**Kick-off: 10 t battery rail transfer cart**

Fabrication shops keep asking us for a self-propelled flat cart that takes crane loads from one bay to the next on floor rails. They want no trailing cable and no live rail. The operator walks beside it.

**Load and size**
- Payload 10 t, spread over at least 1 m². Its centre lies within 200 mm of the deck's middle, lengthwise and across. Every part of the deck must bear that pressure.
- Load bed at least 2.7 x 1.95 m, its surface no more than 560 mm above the rail top.
- Cart no more than 3.4 x 2.45 m over everything that sticks out.
- Cart and track together no more than 3.2 t, as they ship as one lot.

**Track (given)**
- 7 m of 38 kg/m rail: 134 mm high, head 68 mm wide, 1,800 mm between the heads' inner faces.
- Working travel at least 2.3 m. The cart must stop by itself before the track's end, laden and at full speed.

**Drive**
- At least 20 m/min laden, and a creep of 5 m/min or less for setting down.
- 48 V, to suit customers' chargers. Rated drive power 1.6 kW, with 4.8 h of running per charge at that rating.
- It must hold still when the key is released, and be towable when the drive is dead.

**Surroundings**
- Indoors, level floor, grinding dust, occasional knocks from slung loads.
- Battery space ventilated to EN IEC 62485-3.
- Batteries and drive must be serviceable without taking the wheels off.

**Making**
- 100 carts a year, middle price class: sturdy and repairable, not fancy.
- We are a steel fabrication and machining shop. Our lathe swings 300 mm, and this volume won't pay for hard tooling.

---

Heights are above the rail top; x runs along the rails toward the control end.

## What 10 t does to four wheels

1. **Wheel load.** Cart and track are estimated at 2.8 t, of which the track is about 0.6 t, so the laden cart is 12.2 t. Axles are 2,220 apart and rails 1,868 between centres. With the load 200 off both ways, one wheel takes 98.1 x 0.59 x 0.607 + 5.4 = 40.5 kN.
2. **Uneven rail.** I use no springs, as they would let the deck sink under the crane. If one wheel loses contact, the heaviest takes up to 98.1 x 0.59 + 10.8 = 69 kN. Pins and bearings are sized for that.
3. **Pull.** Rolling at 1.5% takes 1.8 kN. Reaching 0.393 m/s in 1 s adds 12.2 x 0.393 = 4.8 kN. The start needs 6.6 kN at the rail, plus under 1 kN to spin up the motor.

## Frame: thin deck on close beams

4. **Deck.** Across the 1,582 between the inner webs, 10 t on the middle metre bends a bare plate with 98.1 x (1.582 / 4 - 1 / 8) = 26.5 kN m. Shared over the whole 3 m of length, that is still 530 MPa in 10 mm. Thicker plate would carry it, but battery, drive and control box need cross members to hang from anyway. I use 10 mm plate on six cross channels 160 x 65 x 8. The widest bare panel, beside the hatch, is 356 across: 0.0981 x 356² / 12 / 16.7 = 62 MPa.
5. **Cross beams.** The worst one is at the hatch's inner end. It gets about 28 kN over its middle metre and 15 kN from each hatch beam, 370 off centre. That is 14 kN m on 100 cm³, or 140 MPa with no help from the deck.
6. **Side girders.** Each is a box of two 12 mm webs, 225 apart, with the wheels inside. At mid-length the webs are 310 deep. Taking 59.6 kN as a point load gives 33 kN m on 384 cm³, or 86 MPa for the webs alone.

Frame plates are S235, laser-cut and MAG-welded: no tooling, and any repair shop can weld them.

## Wheels on fixed pins

7. **No through axle.** A 60 mm axle at wheel height reaches up to 180. The motor's body hangs down to 167 and its flange to 140, right above the driven axle line. So each wheel turns on its own pin between two webs.
8. **Pin.** 42CrMo4, 60 mm. At 69 kN the bending moment at the outer bearing is 3.6 kN m, which gives 170 MPa.
9. **Bearings.** Two spherical roller bearings 22214 per wheel tolerate the pin's bending. With the wheel centred on the rail, the outer one carries 74%, or 51 kN, against a static rating of roughly 200 kN. Two spacers set 0.2 end play without shims.
10. **Wheel.** Sand-cast 42CrMo4, 300 tread, one 340 flange with 7 play to the rail each way. The flange exceeds our lathe's swing, so the wheel is milled. The tread is hardened, then ground together with the bearing seats.

## Getting 1.6 kW to two wheels

11. **One motor and a cross shaft.** Two motors would need a second reducer and matched control. One motor turns both control-end wheels at the same speed.
12. **Ratio.** A 20:1 shaft-mounted reducer and an open 18:54 pair give 60:1. At 1,500 rpm the wheels turn at 25 rpm, or 23.6 m/min. A 60:1 reducer on the wheel's axis would put the 200 mm motor flange only 50 above the rail; the open pair lifts that axis by 90.
13. **Force.** 10.2 N m x 60 x 0.9 / 0.15 m = 3.7 kN rated. The controller's 100 A limit allows 9 kN, against at most 7.6 kN with the motor's spin-up. With the load 200 toward the plain end, the driven axle carries 51 kN and grips to 7.6 kN at 0.15 friction, where the rail has to pass 6.6 kN.
14. **Torque path.** 9 kN asks 450 N m of the reducer, rated 600, and at most that of the couplings, rated 1,100. If all of it crossed the 35 mm shaft, plain torsion would be 53 MPa.
15. **Gear centres.** One pad on each inner web holds the wheel pin and the pinion's bearing housing. Both bores are cut in the welded frame from one jig, so welding distortion can't move the 180 centre distance.

## Stopping and towing

16. Inductive switches cut the drive 250 before the buffers. A 1 s ramp from full speed uses 0.393 / 2 = 0.197 m. The spring-applied 16 N m brake gives 16 x 60 / 0.15 = 6.4 kN at the rail.
17. A pull handle behind the right door releases the brake for towing and locks with a quarter turn. The brake's microswitch opens the stop loop, so the cart can't be driven in that state.

## Battery under a hatch that carries load

18. Four 12 V, 160 Ah blocks hang in a tray under an 850 x 660 opening. The hatch has two ribs, each resting on two seats: 54 kN / 4 = 13.5 kN per seat at most under the spread load. Each hatch beam is two 160 x 65 x 8 channels, back to back. With the load on two timbers over the ribs, the inner one alone, cut back for the air outlet, would see an estimated 193 MPa, where 1.5 against yield allows 157. The outer one shares the load by stiffness, 644 to 800 cm⁴, which leaves 193 x 644 / (644 + 800) = 86 MPa.
19. With a charger that ends at 8 mA/Ah, the air needed is 0.05 x 24 cells x 8 mA/Ah x 160 Ah / 1000 = 1.54 m³/h, and 28 x 1.54 = 43 cm² of outlet. Two seams of 4 x 760 give 61 cm², with no grille in the deck. Air comes in over the tray's two low ends, 2 x 497 x 110 mm or 1,093 cm².

## Control box and cables

20. A folded 2 mm box, 200 deep, sits in the end plate behind two gasketed doors, which keep grinding dust out.
21. Battery leads run through steel conduits. The plus lead has a 160 A fuse at the post, then a 100 A fuse, main switch, contactor and controller. Charging joins ahead of the main switch, so the cart charges switched off.
22. The main switch's leads hang in loops beside the hinge. A stay stops each door at 108 degrees before any lead pulls tight.

## Making

- Frame plates, brackets, keepers: S235, laser-cut; tray, box, doors, gear guards also folded.
- Beams and conduits: sawn, then drilled or milled where needed.
- Pins, spacers, hub covers, pinion shafts: turned.
- Ring gears (280 over the teeth, within the lathe's swing) and pinions: turned, hobbed, hardened, bores ground.
- Bearing housings: cast iron, sand-cast and turned.
- Bought: bearings, seals, couplings, reducer, motor, brake, batteries, electrical devices, rails, buffers, and the hatch's M10 lifting eye, which is packed loose and isn't modelled.

## Assembly and service

1. Weld the frame upside down on its deck; line-bore the ten seats; paint.
2. Wire the control box on the bench, slide it into the end plate and screw it to the last beam.
3. Lift each wheel into its girder, push the pin in from outside, fit the keeper.
4. Slide in the pinion units, then gear motor, couplings, cross shaft and guards.
5. Bolt up the tray, lower in the batteries, lay the hatch.

Motor, reducer, brake and pinions come out with the wheels in place, a ring gear only with its wheel; batteries lift out through the hatch.

## Check against the brief

- **10 t spread load:** met by calculation for deck, cross beams and girders, at 62, 140 and 86 MPa against 157, and for the pins, at 170 MPa against a yield of about 650; the hatch beams, the welds, and the frame's twist on uneven rails, are to be tested. With the load on two timbers over the hatch's ribs, its beams are estimated at 86 MPa against the 157 that the trade's 1.5 against yield allows; to be tested. Point loads are not allowed.
- **Every part of the deck usable:** met. A lifting eye left in the hatch would stand 45 proud under a flat load, so a screw 10 long fills its hole in the 10 plate and stands 10 - 10 = 0 proud. The eye is supplied loose and goes in only for lifting.
- **Bed and height:** met, 3.0 x 2.2 m at 500.
- **Envelope:** met as drawn, 3.07 x 2.2 m; the scanners named below may stand at most (3.4 - 3.0) / 2 = 0.2 m past each end of the deck. The main switch's knob stands 56 past the deck's edge, so a hoop on the end plate above the panel reaches 70 past it and takes the knocks. A load that hangs wholly below the hoop can still reach the knob, and the stop button stands 31 past the edge outside the hoop. The guard must be carried on round both; how the doors open past it is to be worked out.
- **Mass:** 2.8 t by estimate as drawn. Blocks of 245 Ah add about 4 x 50 x (245 / 160 - 1) = 106 kg, which leaves 0.3 t for the other changes; the total must be worked out again and weighed.
- **Travel:** met, 2.6 m between switches. Automatic stop: 53 mm of margin; to be tested laden.
- **Speeds:** 23.6 m/min by calculation; creep is trimmed to 3 m/min. To be tested laden.
- **48 V and 1.6 kW:** met, 4 x 12 = 48 V and 10.2 N m x 157 rad/s = 1.6 kW. The battery rides along and the operator walks beside with a radio handset, so there is no trailing cable or live rail. Customers' chargers need a matching plug with bridged pilot contacts; without the bridge nothing stops the cart from driving off on charge. A hinged cap on the socket must open the stop loop while it is up; its hinge, its switch and the switch's lead are to be worked out.
- **4.8 h:** missed at continuous rated power. 7.68 kWh / 1.6 kW is 4.8 h without losses; at the motor's roughly 40 A it is at most 4.0 h. Level running takes only 1.8 x 0.393 = 0.7 kW at the rail. Lead-acid blocks wear out early unless a fifth of the charge stays in them, and brake, contactor, receiver and sounder draw another 42 W, or 0.9 A, so the full time takes blocks of at least 40.9 x 4.8 / 0.8 = 245 Ah; tray, hatch, the beams round it and the outlet must be worked out for them.
- **Holding, towing:** holding is met, as a level floor asks for no force and the brake gives 6.4 kN. Towing isn't shown yet: the brake can be released and rolling takes 1.8 kN laden, but the cart has lugs only on its sides. A hitch, and the drag that gears and motor add, must be worked out before release.
- **Service with the wheels on:** met by design for batteries, motor, reducer, brake and pinions; missed for the ring gears, which are bolted to the wheels. Will the buyer accept that, or pay for split gears and holes in the inner webs? The gears' screws are 60 long and have only 10 of room before the web.
- **Dust and knocks:** the control box, wheel hubs and pinion bearings are sealed; to be tested in use. The motor's and the brake's protection against dust isn't specified yet, and must be before they are ordered.
- **Ventilation:** met while the hatch's seams are clear and the charger ends at no more than 11 mA/Ah, or 1.8 A; each customer's charger must be checked for that. A flat load over them closes the outlet, so the cart must be charged unladen. The outlet must move into ducts from the bay's top through the hatch beams and girders; their section, their draught and the holes for them are to be worked out.
- **Lathe limit and volume:** met; the largest turned piece is 280 against 300, and the tooling is simple: casting patterns, jigs and a steel-rule die for the door gaskets.
- **Price class:** not costed; parts and hours must be priced before release.
- **Weak spots:** no springs, so the rails must be laid level. The guards close the gear mesh from below, but the rest of the ring gear is open. They must be carried on round it; their fixing, the wheel's way out past them and a gap that lets dust fall out are to be worked out. The charging socket has no cap. A door comes off its hinges only after the control box is out of the end plate, as the pins have no room to slide out there. Nothing detects people; safety rests on the hold-to-run key, the sounder and the stop buttons. Each end needs a safety laser scanner in the stop loop, set above the buffers so that they don't trip it, its reach worked out from the laden stopping distance; dust may trip it. It looks at least 205 + 134 = 339 above the floor, over anyone lying there, so the operator must keep the track ahead in sight. The 245 Ah blocks, the socket's cap, the outlet's ducts, the guards round the ring gears, the larger guard for knob and stop button, the tow hitch and the scanners aren't modelled yet, and all of them hold up the release, as does the buyer's answer on the ring gears.

design.py (build123d, millimetres) builds the pieces and their assembly, and ends with product, the parts list, where each made piece names the folder of its shop programs. Its other words: bodies: what moves as one, the first standing still; joins: how the copies of a body hold; joints: a tree, each at 0 in the pose drawn; after: joints that move first; holds_by: the pair that keeps a setting, or hand, or load; lifts_off: kept on by its weight, or free to be pulled out; flexible: thin and springy; stops: copies that meet at the end of a range; loops: pins that close a linkage; couples: gears, screws, belts and cables; cables: drawn only; order: each copy with the way it comes from, and how far; show: about six seconds of the product at work; stands: false if it is held, hung or bolted down; mounted: what a wall, door or bench holds; along: threaded on before the wire is fixed; carries: the load of its use; yearly: how many are made in a year; spec: the ratings, loads, sizes and flows of such a product; drives: what moves each axis; tools: tool points with their payload; unit: two parts of one bought reducer or screw. Part 1 of 4:

FILE: design.py
"""10 t battery rail transfer cart on 7 m of track. x runs along the rails toward the control end."""

import math

from build123d import *


# Track: 38 kg/m rail. All heights below count from the rail top.
RAIL_H, RAIL_HEAD, RAIL_FOOT, RAIL_WEB = 134, 68, 114, 13
GAUGE = 1800
RAIL_Y = (GAUGE + RAIL_HEAD) / 2
RAIL_L, RUN, OVERRUN = 7000, 1300, 250  # the drive is cut at the end of the run, and stops from full speed in 200
TRAVEL = RUN + OVERRUN
BUFFER_D, BUFFER_L, BUFFER_Z = 100, 150, 155  # two take the 1100 J of the laden cart coasting at full speed

# End-of-run switches behind the skirt, and their strikers on the near rail
LIMIT_X, LIMIT_Y, LIMIT_M, LIMIT_L, LIMIT_GAP = 1400, -720, 30, 70, 10
LIMIT_BRACKET_W, LIMIT_BRACKET_Z, LIMIT_NUT_H = 60, 130, 5
STRIKER_L, STRIKER_W, STRIKER_T, STRIKER_Z, STRIKER_LEG = 380, 60, 5, -100, 52
STRIKER_X = LIMIT_X + RUN + STRIKER_L / 2
STRIKER_BOLT_XS, STRIKER_BOLT_Z = (-140, 140), -68
STRIKER_REACH = RAIL_Y - RAIL_WEB / 2 + LIMIT_Y - STRIKER_W / 2

# Deck and hatch
DECK_L, DECK_W, DECK_Z = 3000, 2200, 500
PLATE_T, WEB_T, BOSS_T = 10, 12, 20
FRAME_Z = DECK_Z - PLATE_T
HATCH_L, HATCH_W, HATCH_GAP = 850, 660, 2
HATCH_X = HATCH_L / 2
VENT_GAP = 4  # the hatch's long seams are the battery bay's high outlet, 60 cm2
VENT_L, VENT_DEPTH, VENT_R = 760, 30, 6  # the beams' flanges are cut back under those seams
EYE_M = 10  # a flush screw fills this hole; the eye goes in only for lifting
# Two ribs under the hatch bear on four seats in its beams: 11 kN each at the rating, 16 kN with the 10 t on timbers over them
RIB_L, RIB_H, RIB_T, RIB_X = 650, 60, 20, 150
RIB_END, RIB_TOE, RIB_SEAT_FIT = 30, 25, 1  # depth and length of a rib's end; room to set a seat to its height before it is welded

# End plates, side plates and lugs
SKIRT_Z, CORNER_Z = 100, 240
END_X, SIDE_Y = 1495, 1040
END_IN = END_X - PLATE_T
END_CUT = (1185, 780, 145)  # width below, width above, rise
SIDE_CUT = (1510, 1300, 80)
KNOB_GUARD, KNOB_GUARD_Z = (75, 160, 25), 457  # reach, width and bar of the hoop over the main switch's knob
LUG_X, LUG_H, LUG_HOLE, LUG_HOLE_Z = 790, 110, 30, 420
LUG_W, LUG_GUSSET = DECK_W / 2 - SIDE_Y, 60
TAG_W, TAG_H, TAG_T, TAG_X, TAG_Z = 150, 100, 1, -1012, 402
TAG_RIVET = 3
TAG_HOLES = [(i * (TAG_W / 2 - 7), j * (TAG_H / 2 - 7)) for i in (-1, 1) for j in (-1, 1)]

# Wheels on fixed pins
AXLE_X, WHEEL_D, WHEEL_W, WHEEL_Y = 1110, 300, 110, 868  # WHEEL_Y: the back of the flange
AXLE_Z = WHEEL_D / 2
FLANGE_D, FLANGE_T, ROOT_R, RIM_CHAMFER = 340, 25, 5, 3
BOSS_D, BOSS_RISE, BOSS_CHAMFER = 205, 22, 3
HEAD_D, PIN_PROUD = 75, 20
HEAD_PLAY, BORE_CLEAR = 0.15, 8  # the plates clear the seats, which are bored in the welded frame
SLIP, LEAD_IN = 0.04, 1  # play of pins and spigots in H7 bores; chamfer at seats
HUB_D, HUB_L, CORE_D = 170, 20, 112  # hub
BEARING_BORE, BEARING_D, BEARING_W = 70, 125, 31  # spherical roller bearing 22214
SEAT_D = BEARING_D - 0.05  # P7, as the outer ring turns under the load
COVER_D, COVER_T, COVER_SPIGOT, COVER_BORE, COVER_PCD = 168, 12, 5, 84, 146  # hub covers
COVER_GAP = 0.2  # to the bearing, so that the cover seats on the wheel
SEAL_D, SEAL_W, SPACER_D = 100, 10, 80  # shaft seal 80 x 100 x 10 on a spacer
COVER_TAP = (8, 18, 24)  # thread, its depth, drilled depth
SEAT_L = BEARING_W + COVER_SPIGOT
CLAMP_HOLE, CLAMP_SINK = 8, (14, 6)  # holes under the covers hold the casting on the mill
WEB_Y = 803  # the inner web's face toward the wheel
BAY_Y = WEB_Y - WEB_T
PAD_Y = BAY_Y - BOSS_T
GIRDER_W = SIDE_Y - WEB_T - WEB_Y

# Two spacers butt in the wheel's middle and carry its bearings. The keeper draws the pin's head against them, and them against the inner web
HUB_Y = WHEEL_Y + (WHEEL_W - HUB_L) / 2
SPACER_L, SPACER_LEAD, END_PLAY = HUB_Y - WEB_Y, 2, 0.2
NOSE_D, NOSE_L = BEARING_BORE - 0.01, (WHEEL_W + HUB_L + END_PLAY) / 2 - COVER_SPIGOT  # h6, as the inner ring stands still
GIRDER_PLAY = GIRDER_W - 2 * SPACER_L
PIN_D, PIN_TAPER, PIN_SHORT, INNER_BOSS_D = 60, (2.5, 5), 2, 150
PIN_Y = PAD_Y + PIN_SHORT
PIN_L = SIDE_Y + BOSS_T + PIN_PROUD - PIN_Y
SHANK_L = HUB_Y + SPACER_L - PIN_Y
KEEPER_D, KEEPER_BORE, KEEPER_PCD, KEEPER_TAP = 100, 18, 38, (8, 20, 26)
GREASE_TAP, GREASE_AT, GREASE_CROSS = (12, 14, 119), 116, 5
GREASE_ROOM, GREASE_OUT = (62, 27), 14  # the spacers' bores are relieved there, and a cross hole leads on

# Beams and gussets under the deck
BEAM_H, BEAM_W, BEAM_T, BEAM_PITCH, LEDGE = 160, 65, 8, 405, 25
BEAM_Z = FRAME_Z - BEAM_H / 2
BEAM_XS = [LEDGE - k * BEAM_PITCH for k in (3, 2, 1, 0)]
DRIVE_BEAM_X = HATCH_L - LEDGE
HATCH_BEAM_L = HATCH_L - 2 * LEDGE
HATCH_BEAM_Y = HATCH_W / 2 - LEDGE + BEAM_W
STIFFENER_H, STIFFENER_YS = 100, (-400, 0, 400)
DIAPHRAGM_XS, SNIPE, MANHOLE, WELD_LAND = (-400, 0, 400), 15, 100, 8
GIRDER_FLANGE_Z = SKIRT_Z + SIDE_CUT[2] + WELD_LAND
CONDUIT_D, CABLE_HOLE = 30, 25
CONDUIT_L, LONG_CONDUIT_L = 320, 2200  # the battery's two end 115 short of the glands, to let a spanner in
BUFFER_GUSSET_L = 90

# Open gears and cross shaft
MODULE, GEAR_TEETH, PINION_TEETH, BACKLASH = 5, 54, 18, 0.25
CENTRES, MESH_ANGLE = MODULE * (GEAR_TEETH + PINION_TEETH) / 2, 30
SHAFT_DX, SHAFT_DZ = -CENTRES * math.cos(math.radians(MESH_ANGLE)), CENTRES * math.sin(math.radians(MESH_ANGLE))
SHAFT_X, SHAFT_Z = AXLE_X + SHAFT_DX, AXLE_Z + SHAFT_DZ
GEAR_L, GEAR_FACE, GEAR_NECK_D, GEAR_PCD, GEAR_SCREWS = 56, 45, 240, 210, 6
GEAR_TAP, GEAR_RECESS, DOWEL_D, DOWEL_L = (12, 22, 29), (230, 13), 12, 40
DOWEL_HOLE = (11.8, 21, 22)  # drill, reamed depth, drilled depth
DOWEL_SEAT, DOWEL_CLEAR = 11.96, 12.2  # tight in the wheel, free in the gear
PINION_L, PINION_Y, PINION_CBORE = 50, 810, (50, 8)
SHAFT_D, SHAFT_PLAY, SHAFT_TAP = 35, 0.01, (10, 24, 30)
WASHER_D, WASHER_T = 48, 6
GRIP_L, END_GAP = PINION_L - PINION_CBORE[1], 0.5  # a hub is longer than its seat, so that the end screw clamps it on the shaft's shoulder
KEY_W, KEY_H, KEY_SEAT, KEYWAY_TO = 10, 8, 5, 20.8  # DIN 6885 for a 35 shaft
KEY_L, REDUCER_KEY_L, TOOTH_LEAD = 36, 100, 2

# Each pinion has a short shaft in two ball bearings 6209. At the rated pull it tilts 0.02 across the teeth
JOURNAL_D, BALL_D, BALL_W, BALL_SPAN = 45, 85, 19, 130
JOURNAL_FIT, JOURNAL_L, BARREL_D, BARREL_L = 0.01, 29, 54, BALL_SPAN - BALL_W  # k5
SHOULDERS_L = BARREL_L + 2 * JOURNAL_L
TAIL_Y = PINION_Y - SHOULDERS_L
# Their housing's spigot sits in a bore of the drive pad, which is cut with the wheel pin's; the pinion passes through it
PAD_D, SKIM, PAD_OPENING = 190, 0.5, 160
HOUSING_Y = PAD_Y + SKIM
SPIGOT_D, SPIGOT_L, HOUSING_D, HOUSING_L = 110, 36, 105, 126
HOUSING_FLANGE, HOUSING_PCD, HOUSING_M, LIP_BORE = (168, 14), 140, 12, 76
BALL_YS = [PINION_Y - JOURNAL_L, TAIL_Y + JOURNAL_L - BALL_W]
HOUSING_FLOOR, CIRCLIP_AT = BALL_YS[1] - HOUSING_Y - END_PLAY, BALL_YS[0] + BALL_W - HOUSING_Y + END_PLAY
CIRCLIP_D, CIRCLIP_T, CIRCLIP_GROOVE = 88.5, 3, 3.15  # DIN 472 for an 85 bore

# The cross shaft floats between two half-flexible gear couplings, and drops out when their screws are undone
COUPLING_D, COUPLING_T, COUPLING_HUB, COUPLING_L, COUPLING_PCD, COUPLING_M = 116, 14, 76, 56, 95, 8
FLEX_HUB, FLEX_SLEEVE_L, FLEX_SCREW_AT, SHAFT_GAP = 56, 38, 47, 4

# Guards under the pinions
GUARD_X, GUARD_Z, GUARD_T, GUARD_H, GUARD_GAP = 860, 102, 4, 56, 7
GUARD_W, GUARD_BACK = GIRDER_W - 3, 62
GUARD_HOLES = [(-30, 30), (30, 30)]  # along and up from its middle

# Shaft-mounted reducer, motor with IEC B5 flange, and brake
REDUCER_L, LAYSHAFT_DX, MOTOR_DX = 160, 82.5, 150
REDUCER_Y = TAIL_Y - REDUCER_L
COUPLING_YS = (-TAIL_Y, REDUCER_Y)
SHAFT_Y, SHAFT_L = sum(COUPLING_YS) / 2, TAIL_Y + REDUCER_Y - 2 * (COUPLING_L + SHAFT_GAP)
FIRST_STAGE, SECOND_STAGE = 40 / 9, 4.5
EYE_DX, EYE_DY, BUSH_D, BUSH_L, TORQUE_M = 308, 85, 36, 48, 12
HANGER_W, HANGER_SLOT = 56, 19
TORQUE_WASHER, TORQUE_BOLT_L, TORQUE_THREAD_L = (13, 35, 5), 90, 30  # a washer DIN 6340 bridges the slot on each side; the bolt's plain shank reaches into the hanger
HANGER_AT = BUSH_L / 2 + TORQUE_WASHER[2] + PLATE_T  # its far face, from the bush's middle
B5_D, B5_SPIGOT, B5_PCD, B5_T, MOTOR_SHAFT_D, MOTOR_L = 200, 130, 165, 12, 24, 300
BRAKE_D, BRAKE_L, BRAKE_PCD = 150, 55, 132
LEVER_AT, LEVER_R, LEVER_W, ANCHOR_T = 44, 132, 14, 6  # the hand release, and the anchor of its cable
RELEASE_Y, RELEASE_Z, RELEASE_L = 280, 372, 85  # its handle in the control box, level with the lever; it turns 15 clear of the roof
RELEASE_PULL, RELEASE_TURN, RELEASE_PIN, SWIVEL_AT = 18, 90, 3, (14, 30)
MOTOR_X = SHAFT_X + MOTOR_DX
MOTOR_GLAND = (20, 95, 302)  # across, up and along from the flange's middle

# Battery of four blocks in a hung tray
BLOCK_W, BLOCK_L, BLOCK_H, POST_Y, POST_H = 170, 483, 240, 205, 14
POST_M, POST_FUSE_L = 8, 50
BLOCK_XS = [HATCH_X + (k - 1.5) * BLOCK_W for k in range(4)]
TRAY_BRIM, TRAY_END, TRAY_END_BRIM, TRAY_T, TRAY_R, TRAY_Z = 720, 80, 790, 4, 5, 140
MAT_T, PAD_L, PAD_H, PAD_T, PAD_GAP = 4, 440, 50, 10, 7  # rubber under the blocks; foam round them, squeezed 30%
TRAY_L, TRAY_W = 4 * BLOCK_W + 2 * (PAD_GAP + TRAY_T), BLOCK_L + 2 * (PAD_GAP + TRAY_T)
TRAY_H = FRAME_Z - BEAM_H - TRAY_Z
TRAY_BOLT_XS, TRAY_BOLT_Y, ROD_X, ROD_L = (-280, 0, 280), 335, 375, 200
BLOCK_Z = TRAY_Z + TRAY_T + MAT_T
CLAMP_L, CLAMP_W, CLAMP_H, CLAMP_T = 790, 50, 25, 4

# Control box and its doors
PANEL_W, PANEL_H, PANEL_Z, BEZEL_T = 800, 320, 283, 3
BOX_W, BOX_H, SHEET_T, SHEET_R = 752, 274, 2, 2
BOX_D, BOX_CLEAR, SEAM_GAP = 200, 4, 0.2
BOX_X, FACE_X = END_X - BOX_D, END_X + BEZEL_T
DOOR_W, DOOR_H, DOOR_D, DOOR_GAP, DOOR_SWING = 370, 266, 20, 2, 108
DOOR_Y = (DOOR_W + DOOR_GAP) / 2
HINGE_D, HINGE_Y, HINGE_X = 6, 359, FACE_X - DOOR_D / 2  # hinge pins
HINGE_HEAD, HINGE_GRIP = (10, 1.5), 6
CLIP_GROOVE, CLIP_PLAY, CLIP_TIP = (5, 0.75), 0.2, 3  # for a retaining washer DIN 6799 5
STAY_PIVOT, STAY_POST = (7, 80), (37, 130)  # sliding stays: inward and across from the hinge
STAY_W, STAY_T, STAY_SLOT, STAY_PAD = 16, 3, 6.5, (30, 36, 5)
STAY_GRIP = STAY_PAD[2] + STAY_T
STAY_SHUT = math.dist(STAY_PIVOT, STAY_POST)
STAY_OPEN = (Vector(STAY_PIVOT).rotate(Axis.Z, DOOR_SWING) - Vector(STAY_POST)).length
LIP_W, LIP_H, LIP_Y = 18, 250, 1  # lip behind the doors
# A rim behind each door carries a gasket of soft EPDM foam; 60 N squeeze it 30% on a frame that is sealed into the box
PORT_W, PORT_H, PORT_Y, PORT_R = 310, 228, 179, 6
GASKET_W, GASKET_T, GASKET_SHUT, GASKET_LAND = 10, 10, 7, 2
JAMB_T, JAMB_FOOT, JAMB_SCREW_AT, JAMB_SCREW_YS = 3, 22, 14, (-300, -100, 100, 300)
JAMB_PLAY = 1  # all round the frame: two coats take 0.14 and the bends up to 0.5, and sealant fills the rest
RIM_X = FACE_X - DOOR_D - SHEET_T
JAMB_X = RIM_X - GASKET_SHUT
LOCK_PLAY, CAM_T, CAM_RAMP = 0.5, 3, (6, 2)  # room for the powder coat; the cam's edges are ramped, and draw the doors in
LOCK_GRIP = FACE_X - JAMB_X + JAMB_T + LOCK_PLAY
MAIN_AT, SELECTOR_AT, STOP_AT = (-260, 317), (-185, 317), (-110, 317)
PENDANT_AT, METER_AT, LOCK_AT = (-230, 252), (-140, 252), (40, 266)
PANEL_HOLE, METER_HOLE, MAIN_HOLE, MAIN_SCREW, PENDANT_SCREW = 22.5, 52.5, 16, 30, 13
WINDOW_W, WINDOW_H, WINDOW_Y, WINDOW_Z = 34, 80, -515, 266
BRACKET_L, BRACKET_H, SOCKET_HOLES = 150, 70, [(60, -14.3), (60, 14.3)]  # SBE160 socket on a bracket
SOCKET_L, SOCKET_W, SOCKET_H, SOCKET_POLE, SOCKET_PILOT = 104, 71, 26, 13, 26
RELIEF_AT = (130, 0)  # a clamp behind it takes the pull of its leads
SOCKET_FOOT_Y = WINDOW_Y - WINDOW_W / 2 + 2
FLOOR_Y, AERIAL_X, SOUNDER_X, AERIAL_M, FLOOR_NOTCH = 320, 1388, 1430, 12, (54, 18)  # aerial and sounder under the box
GLAND_Z, BOX_SCREW_YS, BOX_SCREW_HOLE = 395, (-340, -140, 140, 340), 8
# The stays' tails swing deepest into the box 140 from its middle, so no lead comes in there.
GLAND_Y = {"charge plus": -260, "plus": -190, "minus": -100, "charge minus": -60, "m1": -20, "m2": 20,
           "fore limit": 60, "aft limit": 100, "brake": 170, "thermostat": 205, "pilot": 240}

# Mounting plate and what it carries: middle, then screw holes from there
MOUNT_W, MOUNT_H, MOUNT_T, MOUNT_Z, STANDOFF_L, FOOT_T = 700, 204, 5, 258, 12, 5
MOUNT_X = BOX_X + STANDOFF_L
MOUNT_HOLES = [(i * 338, j * 90) for i in (-1, 1) for j in (-1, 1)]
DEVICES = {
    "Fuse": ((-225, 57), [(-57, 0), (57, 0)]),
    "Contactor": ((-270, -50), [(-37, 0), (37, 0)]),
    "Precharge resistor": ((-270, 5), [(-28, 0), (28, 0)]),
    "Controller": ((-40, -18), [(i * 80, j * 64) for i in (-1, 1) for j in (-1, 1)]),
    "Converter": ((105, -50), [(0, -45), (0, 45)]),
    "Control fuse": ((-178, 0), [(-28, 0), (28, 0)]),
    "Receiver": ((298, 0), [(0, -85), (0, 85)]),
}
DEVICE_HOLES = [(x + u, y + v) for (x, y), holes in DEVICES.values() for u, v in holes]
BOARD_W, BOARD_H, BOARD_T, BOARD_Y = 110, 190, 1.6, 201
BOARD_HOLES = [(i * 50, j * 90) for i in (-1, 1) for j in (-1, 0, 1)]
PLUGS = {"supply": (-46, -76), "contactor": (-46, -55), "controller": (-46, -24), "fore limit": (-46, 18), "aft limit": (-46, 41), "brake": (-46, 67),
         "stop": (46, -70), "pendant": (46, -44), "sounder": (46, -16), "receiver": (46, 33), "pilot": (46, 70), "thermostat": (-24, 86), "selector": (12, 86)}

# The main switch's two leads hang in service loops beside the hinge, from a clamp on the door to one on the mounting plate
LOOP_X, LOOP_Y, LOOP_Z, LOOP_MOUNT_AT = 1428, -318, 274, (-328, 68)  # the two clamps' middles
LOOP_CLAMP, LOOP_PITCH, LOOP_M, LOOP_BRACKET_T = (36, 24, 20), 20, 5, 5
LOOP_FOOT, LOOP_REACH = 175, FACE_X - SHEET_T - LOOP_X

# Radio handset on the deck
HANDSET_L, HANDSET_W, HANDSET_BACK, HANDSET_FRONT = 175, 72, 20, 24
HANDSET_X, HANDSET_Y, HANDSET_TURN = 1130, -775, -30

# Metric screws: tapping drill, clearance hole, hexagon across flats, bolt head and nut height
TAP_DRILL = {3: 2.5, 4: 3.3, 5: 4.2, 6: 5, 8: 6.8, 10: 8.5, 12: 10.2}
CLEAR = {3: 3.4, 4: 4.5, 5: 5.5, 6: 6.6, 8: 9, 10: 11, 12: 13.5}
HEX = {3: (5.5, 2, 2.4), 6: (10, 4, 5.2), 8: (13, 5.3, 6.8), 10: (16, 6.4, 8.4), 12: (18, 7.5, 10.8), 16: (24, 10, 8)}
CLINCH_HOLE, STANDOFF_HOLE, GLAND_HOLE = 8.7, {3: 4.2, 5: 7.1}, 16.5

BASE = (Align.CENTER, Align.CENTER, Align.MIN)
HUNG = (Align.CENTER, Align.CENTER, Align.MAX)
UP, DOWN, FORE, AFT, NEAR, FAR = (0, 0, 1), (0, 0, -1), (1, 0, 0), (-1, 0, 0), (0, -1, 0), (0, 1, 0)
SIDES = (-1, 1)


def circle_of(pcd, count, start=0):
    """Evenly spaced places on a pitch circle."""
    turns = [math.radians(start + k * 360 / count) for k in range(count)]
    return [(pcd / 2 * math.cos(a), pcd / 2 * math.sin(a)) for a in turns]


COVER_HOLES, CLAMP_HOLES, KEEPER_HOLES = circle_of(COVER_PCD, 4, 45), circle_of(COVER_PCD, 4), circle_of(KEEPER_PCD, 3, 90)
GEAR_HOLES, DOWEL_AT = circle_of(GEAR_PCD, GEAR_SCREWS), (0, GEAR_PCD / 2)
B5_HOLES, BRAKE_HOLES = circle_of(B5_PCD, 4, 45), circle_of(BRAKE_PCD, 3, 90)
HOUSING_HOLES, COUPLING_HOLES = circle_of(HOUSING_PCD, 4, 45), circle_of(COUPLING_PCD, 6)
PAD_HOLES = [(CENTRES + u, v) for u, v in HOUSING_HOLES]
WEB_HOLES = [(GUARD_X + u, GUARD_Z + v) for u, v in GUARD_HOLES]
NECKS = [*((y, GLAND_Z) for y in GLAND_Y.values()), (RELEASE_Y, RELEASE_Z)]
BOX_BEAM_HOLES = [*((y, z, CABLE_HOLE) for y, z in NECKS), *((y, GLAND_Z, BOX_SCREW_HOLE) for y in BOX_SCREW_YS)]
PENDANT_HOLES = [(i * PENDANT_SCREW, j * PENDANT_SCREW) for i in SIDES for j in SIDES]


# ---------------------------------------------------------------- features


def turned(*points):
    """The half section (radius, z) of a round piece."""
    with BuildSketch(Plane.XZ) as section:
        Polygon(*points, align=None)
    return section.sketch


def folded(path, t, r):
    """The section of a sheet with square bends, whose right-hand face follows path."""
    path = [Vector(p) for p in path]
    lefts = [(b - a).normalized().rotate(Axis.Z, 90) for a, b in zip(path, path[1:])]
    shifts = [lefts[0], *(a + b for a, b in zip(lefts, lefts[1:])), lefts[-1]]
    other = [p + s * t for p, s in zip(path, shifts)]
    with BuildSketch() as section:
        Polygon(*[(p.X, p.Y) for p in path + other[::-1]], align=None)
        for k in range(1, len(path) - 1):
            outer, inner = (path[k], other[k]) if lefts[k - 1].cross(lefts[k]).Z > 0 else (other[k], path[k])
            fillet(section.vertices().sort_by_distance(inner)[0], r)
            fillet(section.vertices().sort_by_distance(outer)[0], r + t)
    return section.sketch


def trough(width, leg, t, r):
    """The section of a sheet with two edges folded up."""
    return folded([(-width / 2, leg), (-width / 2, 0), (width / 2, 0), (width / 2, leg)], t, r)


def channel(height, width, t):
    """The section of a channel with its back on the x axis."""
    with BuildSketch() as section:
        Rectangle(height, width, align=(Align.CENTER, Align.MIN))
        with Locations((0, t)):
            Rectangle(height - 2 * t, width, align=(Align.CENTER, Align.MIN), mode=Mode.SUBTRACT)
    return section.sketch


def toothed(teeth, root_r):
    """The outline of a 20 degree involute spur gear with a tooth on the x axis."""
    pitch = MODULE * teeth / 2
    base, tip, root = pitch * math.cos(math.radians(20)), pitch + MODULE, pitch - 1.25 * MODULE

    def involute(r):
        a = math.acos(min(base / r, 1))
        return math.tan(a) - a

    def half_tooth(r):
        return (math.pi * MODULE / 2 - BACKLASH) / (2 * pitch) + involute(pitch) - involute(r)

    def place(r, a):
        return (r * math.cos(a), r * math.sin(a))

    start = max(base, root)
    radii = [start + (tip - start) * (n / 6) ** 2 for n in range(7)]
    with BuildSketch() as sector:
        with BuildLine():
            for side in SIDES:
                flank = [place(r, side * half_tooth(r)) for r in radii]
                heel, gap = place(root, side * half_tooth(start)), place(root, side * math.pi / teeth)
                Spline(*flank)
                if start > root:
                    Line(heel, flank[0])
                RadiusArc(heel, gap, -side * root)
                Line(gap, (0, 0))
            RadiusArc(place(tip, -half_tooth(tip)), place(tip, half_tooth(tip)), -tip)
        make_face()
        fillet(sector.vertices().sort_by_distance((root, 0))[:2], root_r)
    tooth = sector.edges().sort_by(SortBy.LENGTH)[:-2]
    with BuildSketch() as outline:
        make_face([edge.rotate(Axis.Z, 360 * k / teeth) for k in range(teeth) for edge in tooth])
    return outline.sketch


def drill(places, d, z=0, depth=None):
    """Holes down from the height z, or right through."""
    with Locations(*[(x, y, z) for x, y in places]):
        if depth:
            Cylinder(d / 2, depth, align=HUNG, mode=Mode.SUBTRACT)
        else:
            Hole(d / 2)


def tap_blind(face, places, size):
    """Blind tapped holes in a face: thread, its depth, drilled depth."""
    m, thread, drilled = size
    with Locations(*[face * Pos(x, y) for x, y in places]):
        Cylinder(m / 2, thread, align=HUNG, mode=Mode.SUBTRACT)
        Cylinder(TAP_DRILL[m] / 2, drilled, align=HUNG, mode=Mode.SUBTRACT)


def rod(d, z0, z1, x=0, y=0, mode=Mode.ADD):
    with Locations((x, y, z0)):
        Cylinder(d / 2, z1 - z0, align=BASE, mode=mode)


def block(w, h, z0, z1, x=0, y=0, r=0, mode=Mode.ADD):
    with BuildSketch(Plane.XY.offset(z0)) as plan:
        with Locations((x, y)):
            RectangleRounded(w, h, r) if r else Rectangle(w, h)
    extrude(plan.sketch, z1 - z0, mode=mode)


def hexagon(flats, z0, z1, mode=Mode.ADD):
    with BuildSketch(Plane.XY.offset(z0)) as plan:
        RegularPolygon(flats / 2, 6, major_radius=False)
    extrude(plan.sketch, z1 - z0, mode=mode)


def pear(r0, r1, apart):
    """Two circles on the x axis and the tangents between them."""
    s = (r0 - r1) / apart
    c = math.sqrt(1 - s * s)
    with BuildSketch() as plan:
        Circle(r0)
        with Locations((apart, 0)):
            Circle(r1)
        Polygon((r0 * s, -r0 * c), (apart + r1 * s, -r1 * c), (apart + r1 * s, r1 * c), (r0 * s, r0 * c), align=None)
    return plan.sketch


def cut_out(cut):
    """The corners of a sloping cut-out in a plate's lower edge."""
    below, above, rise = cut
    return [(-below / 2, SKIRT_Z), (-above / 2, SKIRT_Z + rise), (above / 2, SKIRT_Z + rise), (below / 2, SKIRT_Z)]


GIRDER_OUTLINE = [(-END_IN, SKIRT_Z), *cut_out(SIDE_CUT), (END_IN, SKIRT_Z), (END_IN, FRAME_Z), (-END_IN, FRAME_Z)]
END_OUTLINE = [(SIDE_Y, SKIRT_Z), (DECK_W / 2, CORNER_Z), (DECK_W / 2, FRAME_Z), (-DECK_W / 2, FRAME_Z), (-DECK_W / 2, CORNER_Z), (-SIDE_Y, SKIRT_Z)]
AXLES = [(-AXLE_X, AXLE_Z), (AXLE_X, AXLE_Z)]


# ---------------------------------------------------------------- welded frame


def make_deck_plate():
    with BuildPart() as part:
        with BuildSketch():
            Rectangle(DECK_L / 2, DECK_W, align=(Align.MAX, Align.CENTER))
        extrude(amount=PLATE_T)
    return part.part


def make_hatch_deck_plate():
    with BuildPart() as part:
        with BuildSketch():
            Rectangle(DECK_L / 2, DECK_W, align=(Align.MIN, Align.CENTER))
            with Locations((HATCH_X, 0)):
                Rectangle(HATCH_L, HATCH_W, mode=Mode.SUBTRACT)
        extrude(amount=PLATE_T)
    return part.part


def make_hatch():
    with BuildPart() as part:
        with BuildSketch():
            RectangleRounded(HATCH_L - 2 * HATCH_GAP, HATCH_W - 2 * VENT_GAP, 5)
        extrude(amount=PLATE_T)
        drill([(0, 0)], EYE_M)
    return part.part


def make_hatch_rib():
    """Its ends lie on the seats; the slopes lead it in between them."""
    end, slope = RIB_L / 2, RIB_H - RIB_END
    half = [(end - RIB_TOE - slope, -RIB_H), (end - RIB_TOE, -RIB_END), (end, -RIB_END), (end, 0)]
    with BuildPart() as part:
        with BuildSketch():
            Polygon(*half, *[(-x, y) for x, y in half[::-1]], align=None)
        extrude(amount=RIB_T)
    return part.part


def make_rib_seat():
    """Welded to the web and both flanges of a hatch beam. Its shoulder takes a rib's end, and its post props the deck's edge; y = 0 is the deck's underside."""
    toe, post = BEAM_T - BEAM_W, BEAM_T - BEAM_W + VENT_DEPTH
    top, foot = -BEAM_T - RIB_SEAT_FIT, BEAM_T - BEAM_H + RIB_SEAT_FIT
    with BuildPart() as part:
        with BuildSketch() as plan:
            Polygon((0, foot), (0, top), (post, top), (post, -RIB_END), (toe, -RIB_END), (toe, foot), align=None)
            chamfer(plan.vertices().group_by(Axis.X)[-1], BEAM_T)
            fillet(plan.vertices().sort_by_distance((post, -RIB_END))[0], 5)
        extrude(amount=RIB_T)
    return part.part


def make_side_plate():
    """The outer web of a box girder."""
    with BuildPart() as part:
        with BuildSketch():
            Polygon(*GIRDER_OUTLINE, align=None)
        extrude(amount=WEB_T)
        drill(AXLES, HEAD_D + BORE_CLEAR)
    return part.part


def make_near_side_plate():
    """The side plate that carries the rating plate."""
    with BuildPart() as part:
        add(make_side_plate())
        drill([(TAG_X + u, TAG_Z + v) for u, v in TAG_HOLES], TAG_RIVET + 0.1)
    return part.part


def make_inner_web():
    """The opening behind the drive pad lets the boring head and the taps run out."""
    with BuildPart() as part:
        with BuildSketch():
            Polygon(*GIRDER_OUTLINE, align=None)
        extrude(amount=WEB_T)
        drill(AXLES, PIN_D + BORE_CLEAR)
        drill([(SHAFT_X, SHAFT_Z)], PAD_OPENING)
        drill(WEB_HOLES, CLEAR[6])
    return part.part


def make_end_plate():
    with BuildPart() as part:
        with BuildSketch():
            Polygon(*cut_out(END_CUT), *END_OUTLINE, align=None)
        extrude(amount=PLATE_T)
    return part.part


def make_panel_end_plate():
    with BuildPart() as part:
        with BuildSketch():
            Polygon(*END_OUTLINE, align=None)
            with Locations((0, PANEL_Z)):
                RectangleRounded(BOX_W + 2 * BOX_CLEAR, BOX_H + 2 * BOX_CLEAR, 3, mode=Mode.SUBTRACT)
            with Locations(*[(s * BOX_W / 3, PANEL_Z - BOX_H / 2) for s in SIDES]):  # two lands carry the box
                Rectangle(60, 2 * BOX_CLEAR, align=(Align.CENTER, Align.MAX))
            with Locations((FLOOR_Y, PANEL_Z - BOX_H / 2)):  # aerial and sounder pass behind the bezel
                Rectangle(*FLOOR_NOTCH, align=(Align.CENTER, Align.MAX), mode=Mode.SUBTRACT)
            with Locations((WINDOW_Y, WINDOW_Z)):
                RectangleRounded(WINDOW_W, WINDOW_H, 4, mode=Mode.SUBTRACT)
        extrude(amount=PLATE_T)
    return part.part


def make_girder_flange():
    with BuildPart() as part:
        with BuildSketch():
            Rectangle(SIDE_CUT[1], GIRDER_W)
        extrude(amount=PLATE_T)
    return part.part


def make_buffer_gusset():
    """Backs the end plate where a buffer meets it."""
    with BuildPart() as part:
        with BuildSketch() as plan:
            Rectangle(BUFFER_GUSSET_L, GIRDER_W, align=(Align.MAX, Align.CENTER))
            chamfer(plan.vertices().group_by(Axis.X)[-1], SNIPE)
        extrude(amount=PLATE_T)
    return part.part


def diaphragm(height, manhole):
    """A plate across the girder, its corners sniped to pass the long welds."""
    with BuildPart() as part:
        with BuildSketch() as plan:
            Rectangle(GIRDER_W, height, align=(Align.CENTER, Align.MAX))
            chamfer(plan.vertices(), SNIPE)
            if manhole:
                with Locations((0, -height / 2)):
                    Circle(MANHOLE / 2, mode=Mode.SUBTRACT)
        extrude(amount=PLATE_T)
    return part.part


def make_diaphragm():
    return diaphragm(FRAME_Z - GIRDER_FLANGE_Z - PLATE_T, manhole=True)


def make_lug_diaphragm():
    """Whole, as it also walls the gears off."""
    return diaphragm(FRAME_Z - SKIRT_Z - WELD_LAND, manhole=False)


def make_cross_beam():
    with BuildPart() as part:
        extrude(channel(BEAM_H, BEAM_W, BEAM_T), BAY_Y, both=True)
    return part.part


def make_drive_beam():
    """The cross beam between battery and drive, with the mouths of the conduits."""
    with BuildPart() as part:
        add(make_cross_beam())
        with Locations(*[Location((GLAND_Z - BEAM_Z, 0, GLAND_Y[n]), (90, 0, 0)) for n in ("plus", "minus")]):
            Hole(CABLE_HOLE / 2)
    return part.part


def make_box_beam():
    """The cross beam that carries the control box."""
    with BuildPart() as part:
        add(make_cross_beam())
        for y, z, d in BOX_BEAM_HOLES:
            with Locations(Location((z - BEAM_Z, 0, -y), (90, 0, 0))):
                Hole(d / 2)
    return part.part


def make_hatch_beam():
    """Its upper flange is cut back to pass the hatch's ribs and let the battery's gas out; its lower one carries the battery tray."""
    with BuildPart() as part:
        extrude(channel(BEAM_H, BEAM_W, BEAM_T), HATCH_BEAM_L / 2, both=True)
        with Locations(*[Location((-BEAM_H / 2, HATCH_BEAM_Y - TRAY_BOLT_Y, x), (0, -90, 0)) for x in TRAY_BOLT_XS]):
            Hole(CLEAR[10] / 2, BEAM_T)
        with BuildSketch(Plane.YZ.offset(BEAM_H / 2)):
            with Locations((BEAM_W, 0)):
                RectangleRounded(2 * VENT_DEPTH, VENT_L, VENT_R)
        extrude(amount=-BEAM_T, mode=Mode.SUBTRACT)
    return part.part


def make_outer_hatch_beam():
    """Welded back to back with a hatch beam, whose load it shares."""
    with BuildPart() as part:
        extrude(channel(BEAM_H, BEAM_W, BEAM_T), HATCH_BEAM_L / 2, both=True)
    return part.part


def make_stiffener():
    """Runs from one beam's back into the next one's throat."""
    length, notch = BEAM_PITCH - BEAM_T, BEAM_PITCH - BEAM_W - 1
    with BuildPart() as part:
        with BuildSketch():
            Polygon((0, 0), (0, -STIFFENER_H), (length, -STIFFENER_H), (length, -BEAM_T - 2), (notch, -BEAM_T - 2), (notch, 0), align=None)
        extrude(amount=PLATE_T)
    return part.part


def pipe(length):
    with BuildPart() as part:
        rod(CONDUIT_D, 0, length)
        drill([(0, 0)], CABLE_HOLE)
    return part.part


def make_conduit():
    return pipe(CONDUIT_L)


def make_long_conduit():
    """Takes the aft limit switch's lead along the girder."""
    return pipe(LONG_CONDUIT_L)


def make_limit_bracket():
    reach = BAY_Y + LIMIT_Y
    with BuildPart() as part:
        with BuildSketch():
            Rectangle(LIMIT_BRACKET_W, reach, align=(Align.CENTER, Align.MAX))
            Circle(LIMIT_BRACKET_W / 2)
        extrude(amount=PLATE_T)
        drill([(0, 0)], LIMIT_M + 0.5)
    return part.part


def make_lug():
    with BuildPart() as part:
        with BuildSketch() as plan:
            Rectangle(LUG_W, LUG_H, align=(Align.MIN, Align.MAX))
            fillet(plan.vertices().sort_by_distance((LUG_W, -LUG_H))[0], 8)
        extrude(amount=BOSS_T)
        drill([(LUG_W / 2, LUG_HOLE_Z - FRAME_Z)], LUG_HOLE)
    return part.part


def make_lug_gusset():
    with BuildPart() as part:
        with BuildSketch():
            Polygon((0, 0), (0, -LUG_GUSSET), (4, -LUG_GUSSET), (LUG_GUSSET, -4), (LUG_GUSSET, 0), align=None)
        extrude(amount=PLATE_T)
    return part.part


def make_axle_boss():
    with BuildPart() as part:
        with BuildSketch():
            with Locations((0, BOSS_RISE)):
                Circle(BOSS_D / 2)
        extrude(amount=BOSS_T)
        chamfer(part.edges().group_by(Axis.Z)[-1], BOSS_CHAMFER)
        with Locations((0, 0, BOSS_T)):
            CounterSinkHole(HEAD_D / 2, HEAD_D / 2 + LEAD_IN, counter_sink_angle=90)
    return part.part


def make_inner_boss():
    with BuildPart() as part:
        rod(INNER_BOSS_D, 0, BOSS_T)
        drill([(0, 0)], PIN_D)
    return part.part


def make_drive_pad():
    """Its two bores, for a driven wheel's pin and the pinion's housing, set the gears' centre distance; the skimmed face squares the housing."""
    with BuildPart() as part:
        extrude(pear(INNER_BOSS_D / 2, PAD_D / 2, CENTRES), BOSS_T)
        drill([(0, 0)], PIN_D)
        block(PAD_D, PAD_D, BOSS_T - SKIM, BOSS_T, x=CENTRES, mode=Mode.SUBTRACT)
        with Locations((CENTRES, 0, BOSS_T - SKIM)):
            CounterSinkHole(SPIGOT_D / 2, SPIGOT_D / 2 + LEAD_IN, counter_sink_angle=90)
        drill(PAD_HOLES, HOUSING_M)
    return part.part


def make_hanger():
    """The torque arm's bush is bolted to its side, so that the reducer can slide off its shaft."""
    with BuildPart() as part:
        with BuildSketch():
            Rectangle(HANGER_W, FRAME_Z - BEAM_H - SHAFT_Z, align=(Align.CENTER, Align.MIN))
            Circle(HANGER_W / 2)
            SlotOverall(HANGER_SLOT, CLEAR[TORQUE_M], mode=Mode.SUBTRACT)
        extrude(amount=PLATE_T)
    return part.part


def make_socket_bracket():
    with BuildPart() as part:
        with BuildSketch() as plan:
            Rectangle(BRACKET_L, BRACKET_H, align=(Align.MIN, Align.CENTER))
            fillet(plan.vertices().group_by(Axis.X)[-1], 10)
        extrude(amount=PLATE_T)
        drill([*SOCKET_HOLES, RELIEF_AT], 6)
    return part.part


def make_knob_guard():
    """A hoop above the control panel; it stands further out than the main switch's knob, and the doors swing under it."""
    reach, width, bar = KNOB_GUARD
    with BuildPart() as part:
        with BuildSketch() as plan:
            Rectangle(reach, width, align=(Align.MIN, Align.CENTER))
            fillet(plan.vertices().group_by(Axis.X)[-1], 10)
            Rectangle(reach - bar, width - 2 * bar, align=(Align.MIN, Align.CENTER), mode=Mode.SUBTRACT)
        extrude(amount=BOSS_T)
    return part.part


def make_rating_plate():
    with BuildPart() as part:
        block(TAG_W, TAG_H, 0, TAG_T, r=3)
        drill(TAG_HOLES, TAG_RIVET + 0.2)
    return part.part


# ---------------------------------------------------------------- wheels


def make_wheel():
    """Single flange, flat tread for a flat-topped rail; z = 0 is the flange's back."""
    tread, flange, hub, seat, c = WHEEL_D / 2, FLANGE_D / 2, (HUB_D - SLIP) / 2, SEAT_D / 2, RIM_CHAMFER
    with BuildPart() as part:
        with BuildSketch(Plane.XZ) as section:
            Polygon((seat + LEAD_IN, -HUB_L), (hub - LEAD_IN, -HUB_L), (hub, LEAD_IN - HUB_L), (hub, 0), (flange - c, 0), (flange, c),
                    (flange, FLANGE_T - c), (flange - c, FLANGE_T), (tread, FLANGE_T), (tread, WHEEL_W - c), (tread - c, WHEEL_W),
                    (seat + LEAD_IN, WHEEL_W), (seat, WHEEL_W - LEAD_IN), (seat, WHEEL_W - SEAT_L), (CORE_D / 2, WHEEL_W - SEAT_L),
                    (CORE_D / 2, SEAT_L - HUB_L), (seat, SEAT_L - HUB_L), (seat, LEAD_IN - HUB_L), align=None)
            fillet(section.vertices().sort_by_distance((tread, FLANGE_T))[0], ROOT_R)
        revolve(axis=Axis.Z)
        outer, inner = Pos(0, 0, WHEEL_W), Location((0, 0, -HUB_L), (0, 180, 0))
        drill(CLAMP_HOLES, CLAMP_HOLE)
        for face in (outer, inner):
            tap_blind(face, COVER_HOLES, COVER_TAP)
            with Locations(*[face * Pos(x, y, -CLAMP_SINK[1]) for x, y in CLAMP_HOLES]):
                CounterSinkHole(CLAMP_HOLE / 2, CLAMP_SINK[0] / 2, counter_sink_angle=118)
                Cylinder(CLAMP_SINK[0] / 2, CLAMP_SINK[1], align=BASE, mode=Mode.SUBTRACT)
        tap_blind(Rot(0, 180, 0), GEAR_HOLES, GEAR_TAP)
        rod(DOWEL_SEAT, 0, DOWEL_HOLE[1], *DOWEL_AT, mode=Mode.SUBTRACT)
        rod(DOWEL_HOLE[0], 0, DOWEL_HOLE[2], *DOWEL_AT, mode=Mode.SUBTRACT)
    return part.part


def make_axle_pin():
    shank, head = (PIN_D - SLIP) / 2, (HEAD_D - HEAD_PLAY) / 2
    with BuildPart() as part:
        revolve(turned((0, 0), (shank - PIN_TAPER[0], 0), (shank, PIN_TAPER[1]), (shank, SHANK_L), (head - LEAD_IN, SHANK_L), (head, SHANK_L + LEAD_IN),
                       (head, PIN_L - LEAD_IN), (head - LEAD_IN, PIN_L), (0, PIN_L)), Axis.Z)
        tap_blind(Rot(0, 180, 0), [(0, 0)], GREASE_TAP)
        tap_blind(Rot(0, 180, 0), KEEPER_HOLES, KEEPER_TAP)
        with Locations(Location((0, 0, GREASE_AT), (90, 0, 0))):
            Cylinder(GREASE_CROSS / 2, PIN_D, align=BASE, mode=Mode.SUBTRACT)
    return part.part


def make_keeper():
    with BuildPart() as part:
        rod(KEEPER_D, 0, WEB_T)
        drill([(0, 0)], KEEPER_BORE)
        drill(KEEPER_HOLES, CLEAR[KEEPER_TAP[0]])
    return part.part


def make_spacer():
    """Its nose is a push fit in the bearing, which holds it central until the pin is in; the seal runs on the rest. z = 0 is the wheel's middle."""
    bore, nose, land, room = PIN_D / 2, NOSE_D / 2, SPACER_D / 2, GREASE_ROOM[0] / 2
    with BuildPart() as part:
        revolve(turned((room, 0), (nose - LEAD_IN, 0), (nose, LEAD_IN), (nose, NOSE_L), (land - LEAD_IN, NOSE_L), (land, NOSE_L + 2 * LEAD_IN),
                       (land, SPACER_L - SPACER_LEAD), (land - SPACER_LEAD, SPACER_L), (bore + SPACER_LEAD, SPACER_L), (bore, SPACER_L - SPACER_LEAD),
                       (bore, GREASE_ROOM[1] + 2 * LEAD_IN), (room, GREASE_ROOM[1])), Axis.Z)
        with Locations(Location((0, 0, GREASE_OUT), (90, 0, 0))):
            Cylinder(GREASE_CROSS / 2, NOSE_D, align=BASE, mode=Mode.SUBTRACT)
    return part.part


def make_hub_cover():
    """Its spigot centres it in the bearing's seat; the seal goes in from that side."""
    spigot, rim, tip = (SEAT_D - SLIP) / 2, COVER_D / 2, COVER_GAP - COVER_SPIGOT
    with BuildPart() as part:
        revolve(turned((CORE_D / 2, tip), (spigot - 0.5, tip), (spigot, tip + 0.5), (spigot, 0), (rim, 0),
                       (rim, COVER_T - LEAD_IN), (rim - LEAD_IN, COVER_T), (COVER_BORE / 2, COVER_T), (COVER_BORE / 2, SEAL_W), (SEAL_D / 2, SEAL_W),
                       (SEAL_D / 2, LEAD_IN), (SEAL_D / 2 + LEAD_IN, 0), (CORE_D / 2, 0)), Axis.Z)
        drill(COVER_HOLES, CLEAR[COVER_TAP[0]])
    return part.part


def make_bearing_outer_ring():
    with BuildPart() as part:
        revolve(turned((51.6, 0), (BEARING_D / 2, 0), (BEARING_D / 2, BEARING_W), (51.6, BEARING_W), (54, BEARING_W / 2)), Axis.Z)
    return part.part


def make_bearing_inner_ring():
    """With its two rows of rollers."""
    with BuildPart() as part:
        revolve(turned((BEARING_BORE / 2, 0), (42, 0), (42, 3), (52, 3), (53.9, BEARING_W / 2), (52, BEARING_W - 3), (42, BEARING_W - 3),
                       (42, BEARING_W), (BEARING_BORE / 2, BEARING_W)), Axis.Z)
    return part.part


def make_shaft_seal():
    """Fitted with its lip, at z = 0, away from the bearing: it shuts dirt out, and lifts to let spent grease go."""
    lip, skin = SPACER_D / 2, SEAL_D / 2
    with BuildPart() as part:
        revolve(turned((skin, 0), (skin, SEAL_W), (lip + 1, SEAL_W), (lip - 0.3, 3), (lip + 1, 1), (lip + 3, 1), (lip + 3, 7.5), (skin - 2.5, 7.5), (skin - 2.5, 0)), Axis.Z)
    return part.part


def make_grease_nipple():
    with BuildPart() as part:
        rod(GREASE_TAP[0], -10, 0)
        hexagon(14, 0, 8)
        rod(5, 8, 17)
        rod(6.5, 17, 20)
    return part.part


# ---------------------------------------------------------------- drive


def make_ring_gear():
    with BuildPart() as part:
        rod(GEAR_NECK_D, 0, GEAR_L - GEAR_FACE)
        extrude(Plane.XY.offset(GEAR_L - GEAR_FACE) * toothed(GEAR_TEETH, 0.3 * MODULE), GEAR_FACE)
        fillet(part.edges().group_by(Axis.Z)[2].sort_by(SortBy.LENGTH)[-1], 0.8)
        with Locations(Rot(180, 0, 0)):
            CounterSinkHole(HUB_D / 2, HUB_D / 2 + LEAD_IN, counter_sink_angle=90)
        drill(GEAR_HOLES, CLEAR[GEAR_TAP[0]])
        drill([(0, 0)], GEAR_RECESS[0], GEAR_L, GEAR_RECESS[1])
        fillet(part.edges().filter_by_position(Axis.Z, GEAR_L - GEAR_RECESS[1], GEAR_L - GEAR_RECESS[1]).sort_by(SortBy.LENGTH)[-1], 0.8)
        drill([DOWEL_AT], DOWEL_CLEAR)
    return part.part


def make_pinion():
    """Its teeth are chamfered at the end that slides into mesh."""
    tip = MODULE * (PINION_TEETH + 2) / 2
    with BuildPart() as part:
        extrude(toothed(PINION_TEETH, 0.5 * MODULE), PINION_L)
        revolve(turned((tip - TOOTH_LEAD - 1, PINION_L + 1), (tip + 1, PINION_L - TOOTH_LEAD - 1), (tip + 1, PINION_L + 1)), Axis.Z, mode=Mode.SUBTRACT)
        with Locations(Rot(180, 0, 0)):
            CounterSinkHole(SHAFT_D / 2, SHAFT_D / 2 + LEAD_IN, counter_sink_angle=90)
        drill([(0, 0)], PINION_CBORE[0], PINION_L, PINION_CBORE[1])
        block(KEYWAY_TO, KEY_W, 0, PINION_L, x=KEYWAY_TO / 2, mode=Mode.SUBTRACT)
    return part.part


def end_seat(end, way):
    """Middle and length of a keyseat that runs out at a shaft's end."""
    return (end - way * (KEY_L - KEY_W) / 2, KEY_L + 2 * KEY_W)


def cut_keyseats(seats):
    with BuildSketch(Plane.YZ.offset(SHAFT_D / 2 - KEY_SEAT)) as plan:
        for along, length in seats:
            with Locations((0, along)):
                SlotOverall(length, KEY_W, rotation=90)
    extrude(plan.sketch, KEY_SEAT, mode=Mode.SUBTRACT)


STUB_L = GRIP_L - END_GAP
CROSS_SEATS = [(s * (SHAFT_L - COUPLING_L + SHAFT_GAP) / 2, KEY_L + KEY_W) for s in SIDES]
NEAR_SEATS = [end_seat(STUB_L, 1), end_seat(-SHOULDERS_L - STUB_L, -1)]
FAR_SEATS = [end_seat(STUB_L, 1), (-SHOULDERS_L - REDUCER_L / 2, REDUCER_KEY_L), end_seat(-SHOULDERS_L - REDUCER_L - STUB_L, -1)]


def make_cross_shaft():
    """Tempered bright bar 35 h9; it carries torque only."""
    with BuildPart() as part:
        rod(SHAFT_D, -SHAFT_L / 2, SHAFT_L / 2)
        cut_keyseats(CROSS_SEATS)
    return part.part

def pinion_shaft(tail, seats):
    """z = 0 is the pinion's shoulder; the tail lies beyond the other one."""
    end = -SHOULDERS_L - tail
    with BuildPart() as part:
        for d, z0, z1 in ((SHAFT_D - SHAFT_PLAY, end, STUB_L), (JOURNAL_D + JOURNAL_FIT, -SHOULDERS_L, 0), (BARREL_D, -JOURNAL_L - BARREL_L, -JOURNAL_L)):
            rod(d, z0, z1)
            chamfer([e for e in part.edges().filter_by(GeomType.CIRCLE) if abs(2 * e.radius - d) < 1e-4], LEAD_IN)
        cut_keyseats(seats)
        tap_blind(Pos(0, 0, STUB_L), [(0, 0)], SHAFT_TAP)
        tap_blind(Location((0, 0, end), (0, 180, 0)), [(0, 0)], SHAFT_TAP)
    return part.part


def make_near_pinion_shaft():
    return pinion_shaft(STUB_L, NEAR_SEATS)


def make_far_pinion_shaft():
    """Its tail also carries the reducer."""
    return pinion_shaft(REDUCER_L + STUB_L, FAR_SEATS)


def make_bearing_housing():
    """The shaft goes in with both bearings from the pinion's side, and floats 0.4 between lip and circlip. z = 0 is the flange's seat."""
    spigot, bore, body, flange, t = (SPIGOT_D - SLIP) / 2, BALL_D / 2, HOUSING_D / 2, HOUSING_FLANGE[0] / 2, HOUSING_FLANGE[1]
    with BuildPart() as part:
        with BuildSketch(Plane.XZ) as section:
            Polygon((LIP_BORE / 2, -HOUSING_L), (body - LEAD_IN, -HOUSING_L), (body, LEAD_IN - HOUSING_L), (body, -t), (flange - LEAD_IN, -t), (flange, LEAD_IN - t),
                    (flange, 0), (spigot, 0), (spigot, SPIGOT_L - LEAD_IN), (spigot - LEAD_IN, SPIGOT_L), (bore + LEAD_IN, SPIGOT_L), (bore, SPIGOT_L - LEAD_IN),
                    (bore, HOUSING_FLOOR), (LIP_BORE / 2, HOUSING_FLOOR), align=None)
            fillet(section.vertices().sort_by_distance((body, -t))[0], 0.8)
        revolve(axis=Axis.Z)
        rod(CIRCLIP_D, CIRCLIP_AT + CIRCLIP_T - CIRCLIP_GROOVE, CIRCLIP_AT + CIRCLIP_T, mode=Mode.SUBTRACT)
        drill(HOUSING_HOLES, CLEAR[HOUSING_M])
    return part.part


def make_ball_outer_ring():
    with BuildPart() as part:
        rod(BALL_D, 0, BALL_W)
        chamfer(part.edges().filter_by(GeomType.CIRCLE), LEAD_IN)
        drill([(0, 0)], 73)
        rod(77, 5, BALL_W - 5, mode=Mode.SUBTRACT)
    return part.part


def make_ball_inner_ring():
    """With its balls and seals."""
    with BuildPart() as part:
        rod(57, 0, BALL_W)
        rod(72.9, 1, BALL_W - 1)
        rod(76.9, 5.05, BALL_W - 5.05)
        drill([(0, 0)], JOURNAL_D)
    return part.part


def make_circlip():
    with BuildPart() as part:
        rod(CIRCLIP_D, 0, CIRCLIP_T)
        drill([(3, 0)], 77)
        block(20, 22, 0, CIRCLIP_T, x=BALL_D / 2, mode=Mode.SUBTRACT)
    return part.part


def keyed_bore(length):
    drill([(0, 0)], SHAFT_D)
    block(KEYWAY_TO, KEY_W, 0, length, x=KEYWAY_TO / 2, mode=Mode.SUBTRACT)


def make_coupling_flange():
    """The rigid half; the end screw lies sunk in its face."""
    with BuildPart() as part:
        rod(COUPLING_HUB, 0, COUPLING_L)
        rod(COUPLING_D, COUPLING_L - COUPLING_T, COUPLING_L)
        keyed_bore(COUPLING_L)
        rod(PINION_CBORE[0], GRIP_L, COUPLING_L, mode=Mode.SUBTRACT)
        drill(COUPLING_HOLES, COUPLING_M)
    return part.part


def make_coupling_sleeve():
    """The flexible half: a crowned hub in its toothed sleeve."""
    with BuildPart() as part:
        rod(COUPLING_D, 0, COUPLING_T)
        rod(COUPLING_HUB, 0, FLEX_SLEEVE_L)
        rod(FLEX_HUB, 0, COUPLING_L)
        keyed_bore(COUPLING_L)
        drill(COUPLING_HOLES, CLEAR[COUPLING_M])
        with Locations(Location((0, 0, FLEX_SCREW_AT), (-90, 0, 0))):
            Cylinder(4, FLEX_HUB, align=BASE, mode=Mode.SUBTRACT)
    return part.part


def make_end_washer():
    with BuildPart() as part:
        rod(WASHER_D, 0, WASHER_T)
        drill([(0, 0)], CLEAR[SHAFT_TAP[0]])
    return part.part


def make_reducer_key():
    with BuildPart() as part:
        with BuildSketch():
            SlotOverall(REDUCER_KEY_L, KEY_W, rotation=90)
        extrude(amount=KEY_H)
    return part.part


def make_pinion_key():
    """Square ends, so that all its length bears."""
    with BuildPart() as part:
        block(KEY_W, KEY_L, 0, KEY_H)
    return part.part


def guard_reach(d):
    """How far the guard's floor goes toward a wheel of that diameter."""
    return round(AXLE_X - math.sqrt((d / 2) ** 2 - (AXLE_Z - GUARD_Z - GUARD_T) ** 2) - GUARD_GAP - GUARD_X)


GUARD_TIP = guard_reach(MODULE * (GEAR_TEETH + 2))
# Notches for the wheel's flange and tread: their reach, and where they begin and end across the floor.
GUARD_NOTCHES = [(guard_reach(d), y - WEB_Y - GUARD_W / 2, to - WEB_Y - GUARD_W / 2) for d, y, to in (
    (FLANGE_D, WHEEL_Y - GUARD_GAP, WHEEL_Y + FLANGE_T + GUARD_GAP), (WHEEL_D, WHEEL_Y, SIDE_Y))]


def make_far_gear_guard():
    """Its floor shuts the girder under the pinion; its wall is screwed to the web."""
    wall = -GUARD_W / 2
    with BuildPart() as part:
        extrude(Plane.YZ.offset(-GUARD_BACK) * folded([(wall, GUARD_H), (wall, 0), (-wall, 0)], GUARD_T, GUARD_T), GUARD_BACK + GUARD_TIP, dir=FORE)
        for reach, start, end in GUARD_NOTCHES:
            block(GUARD_TIP, end - start, 0, GUARD_T, reach + GUARD_TIP / 2, (start + end) / 2, mode=Mode.SUBTRACT)
        with Locations(*[Location((u, wall, v), (90, 0, 0)) for u, v in GUARD_HOLES]):
            Hole(CLINCH_HOLE / 2)
    return part.part


def make_near_gear_guard():
    with BuildPart() as part:
        add(make_far_gear_guard())
        mirror(about=Plane.XZ, mode=Mode.REPLACE)
    return part.part


def make_reducer_case():
    """z = 0 is the motor's face, the origin lies on the output's axis."""
    with BuildPart() as part:
        extrude(Plane.XY.offset(-150) * pear(78, 60, MOTOR_DX), 120)
        rod(90, 2 - REDUCER_L, -2)
        rod(110, -30, -16, x=MOTOR_DX)
        rod(B5_D, -16, 0, x=MOTOR_DX)
        extrude(Plane((MOTOR_DX, 0, -EYE_DY)) * pear(50, 24, EYE_DX - MOTOR_DX), 10, both=True)
        rod(56, -EYE_DY - 21, -EYE_DY + 21, x=EYE_DX)
        extrude(Plane.XY.offset(-140) * pear(70, 52, MOTOR_DX), 95, mode=Mode.SUBTRACT)
        drill([(0, 0)], 50.1)
        rod(24.1, -146, -36, x=LAYSHAFT_DX, mode=Mode.SUBTRACT)
        drill([(MOTOR_DX, 0)], 40.1, 0, 50)
        drill([(MOTOR_DX, 0)], 16.1, 0, 146)
        drill([(MOTOR_DX, 0)], B5_SPIGOT, 0, 4)
        drill([(MOTOR_DX + u, v) for u, v in B5_HOLES], 10, 0, 16)
        drill([(EYE_DX, 0)], BUSH_D)
    return part.part
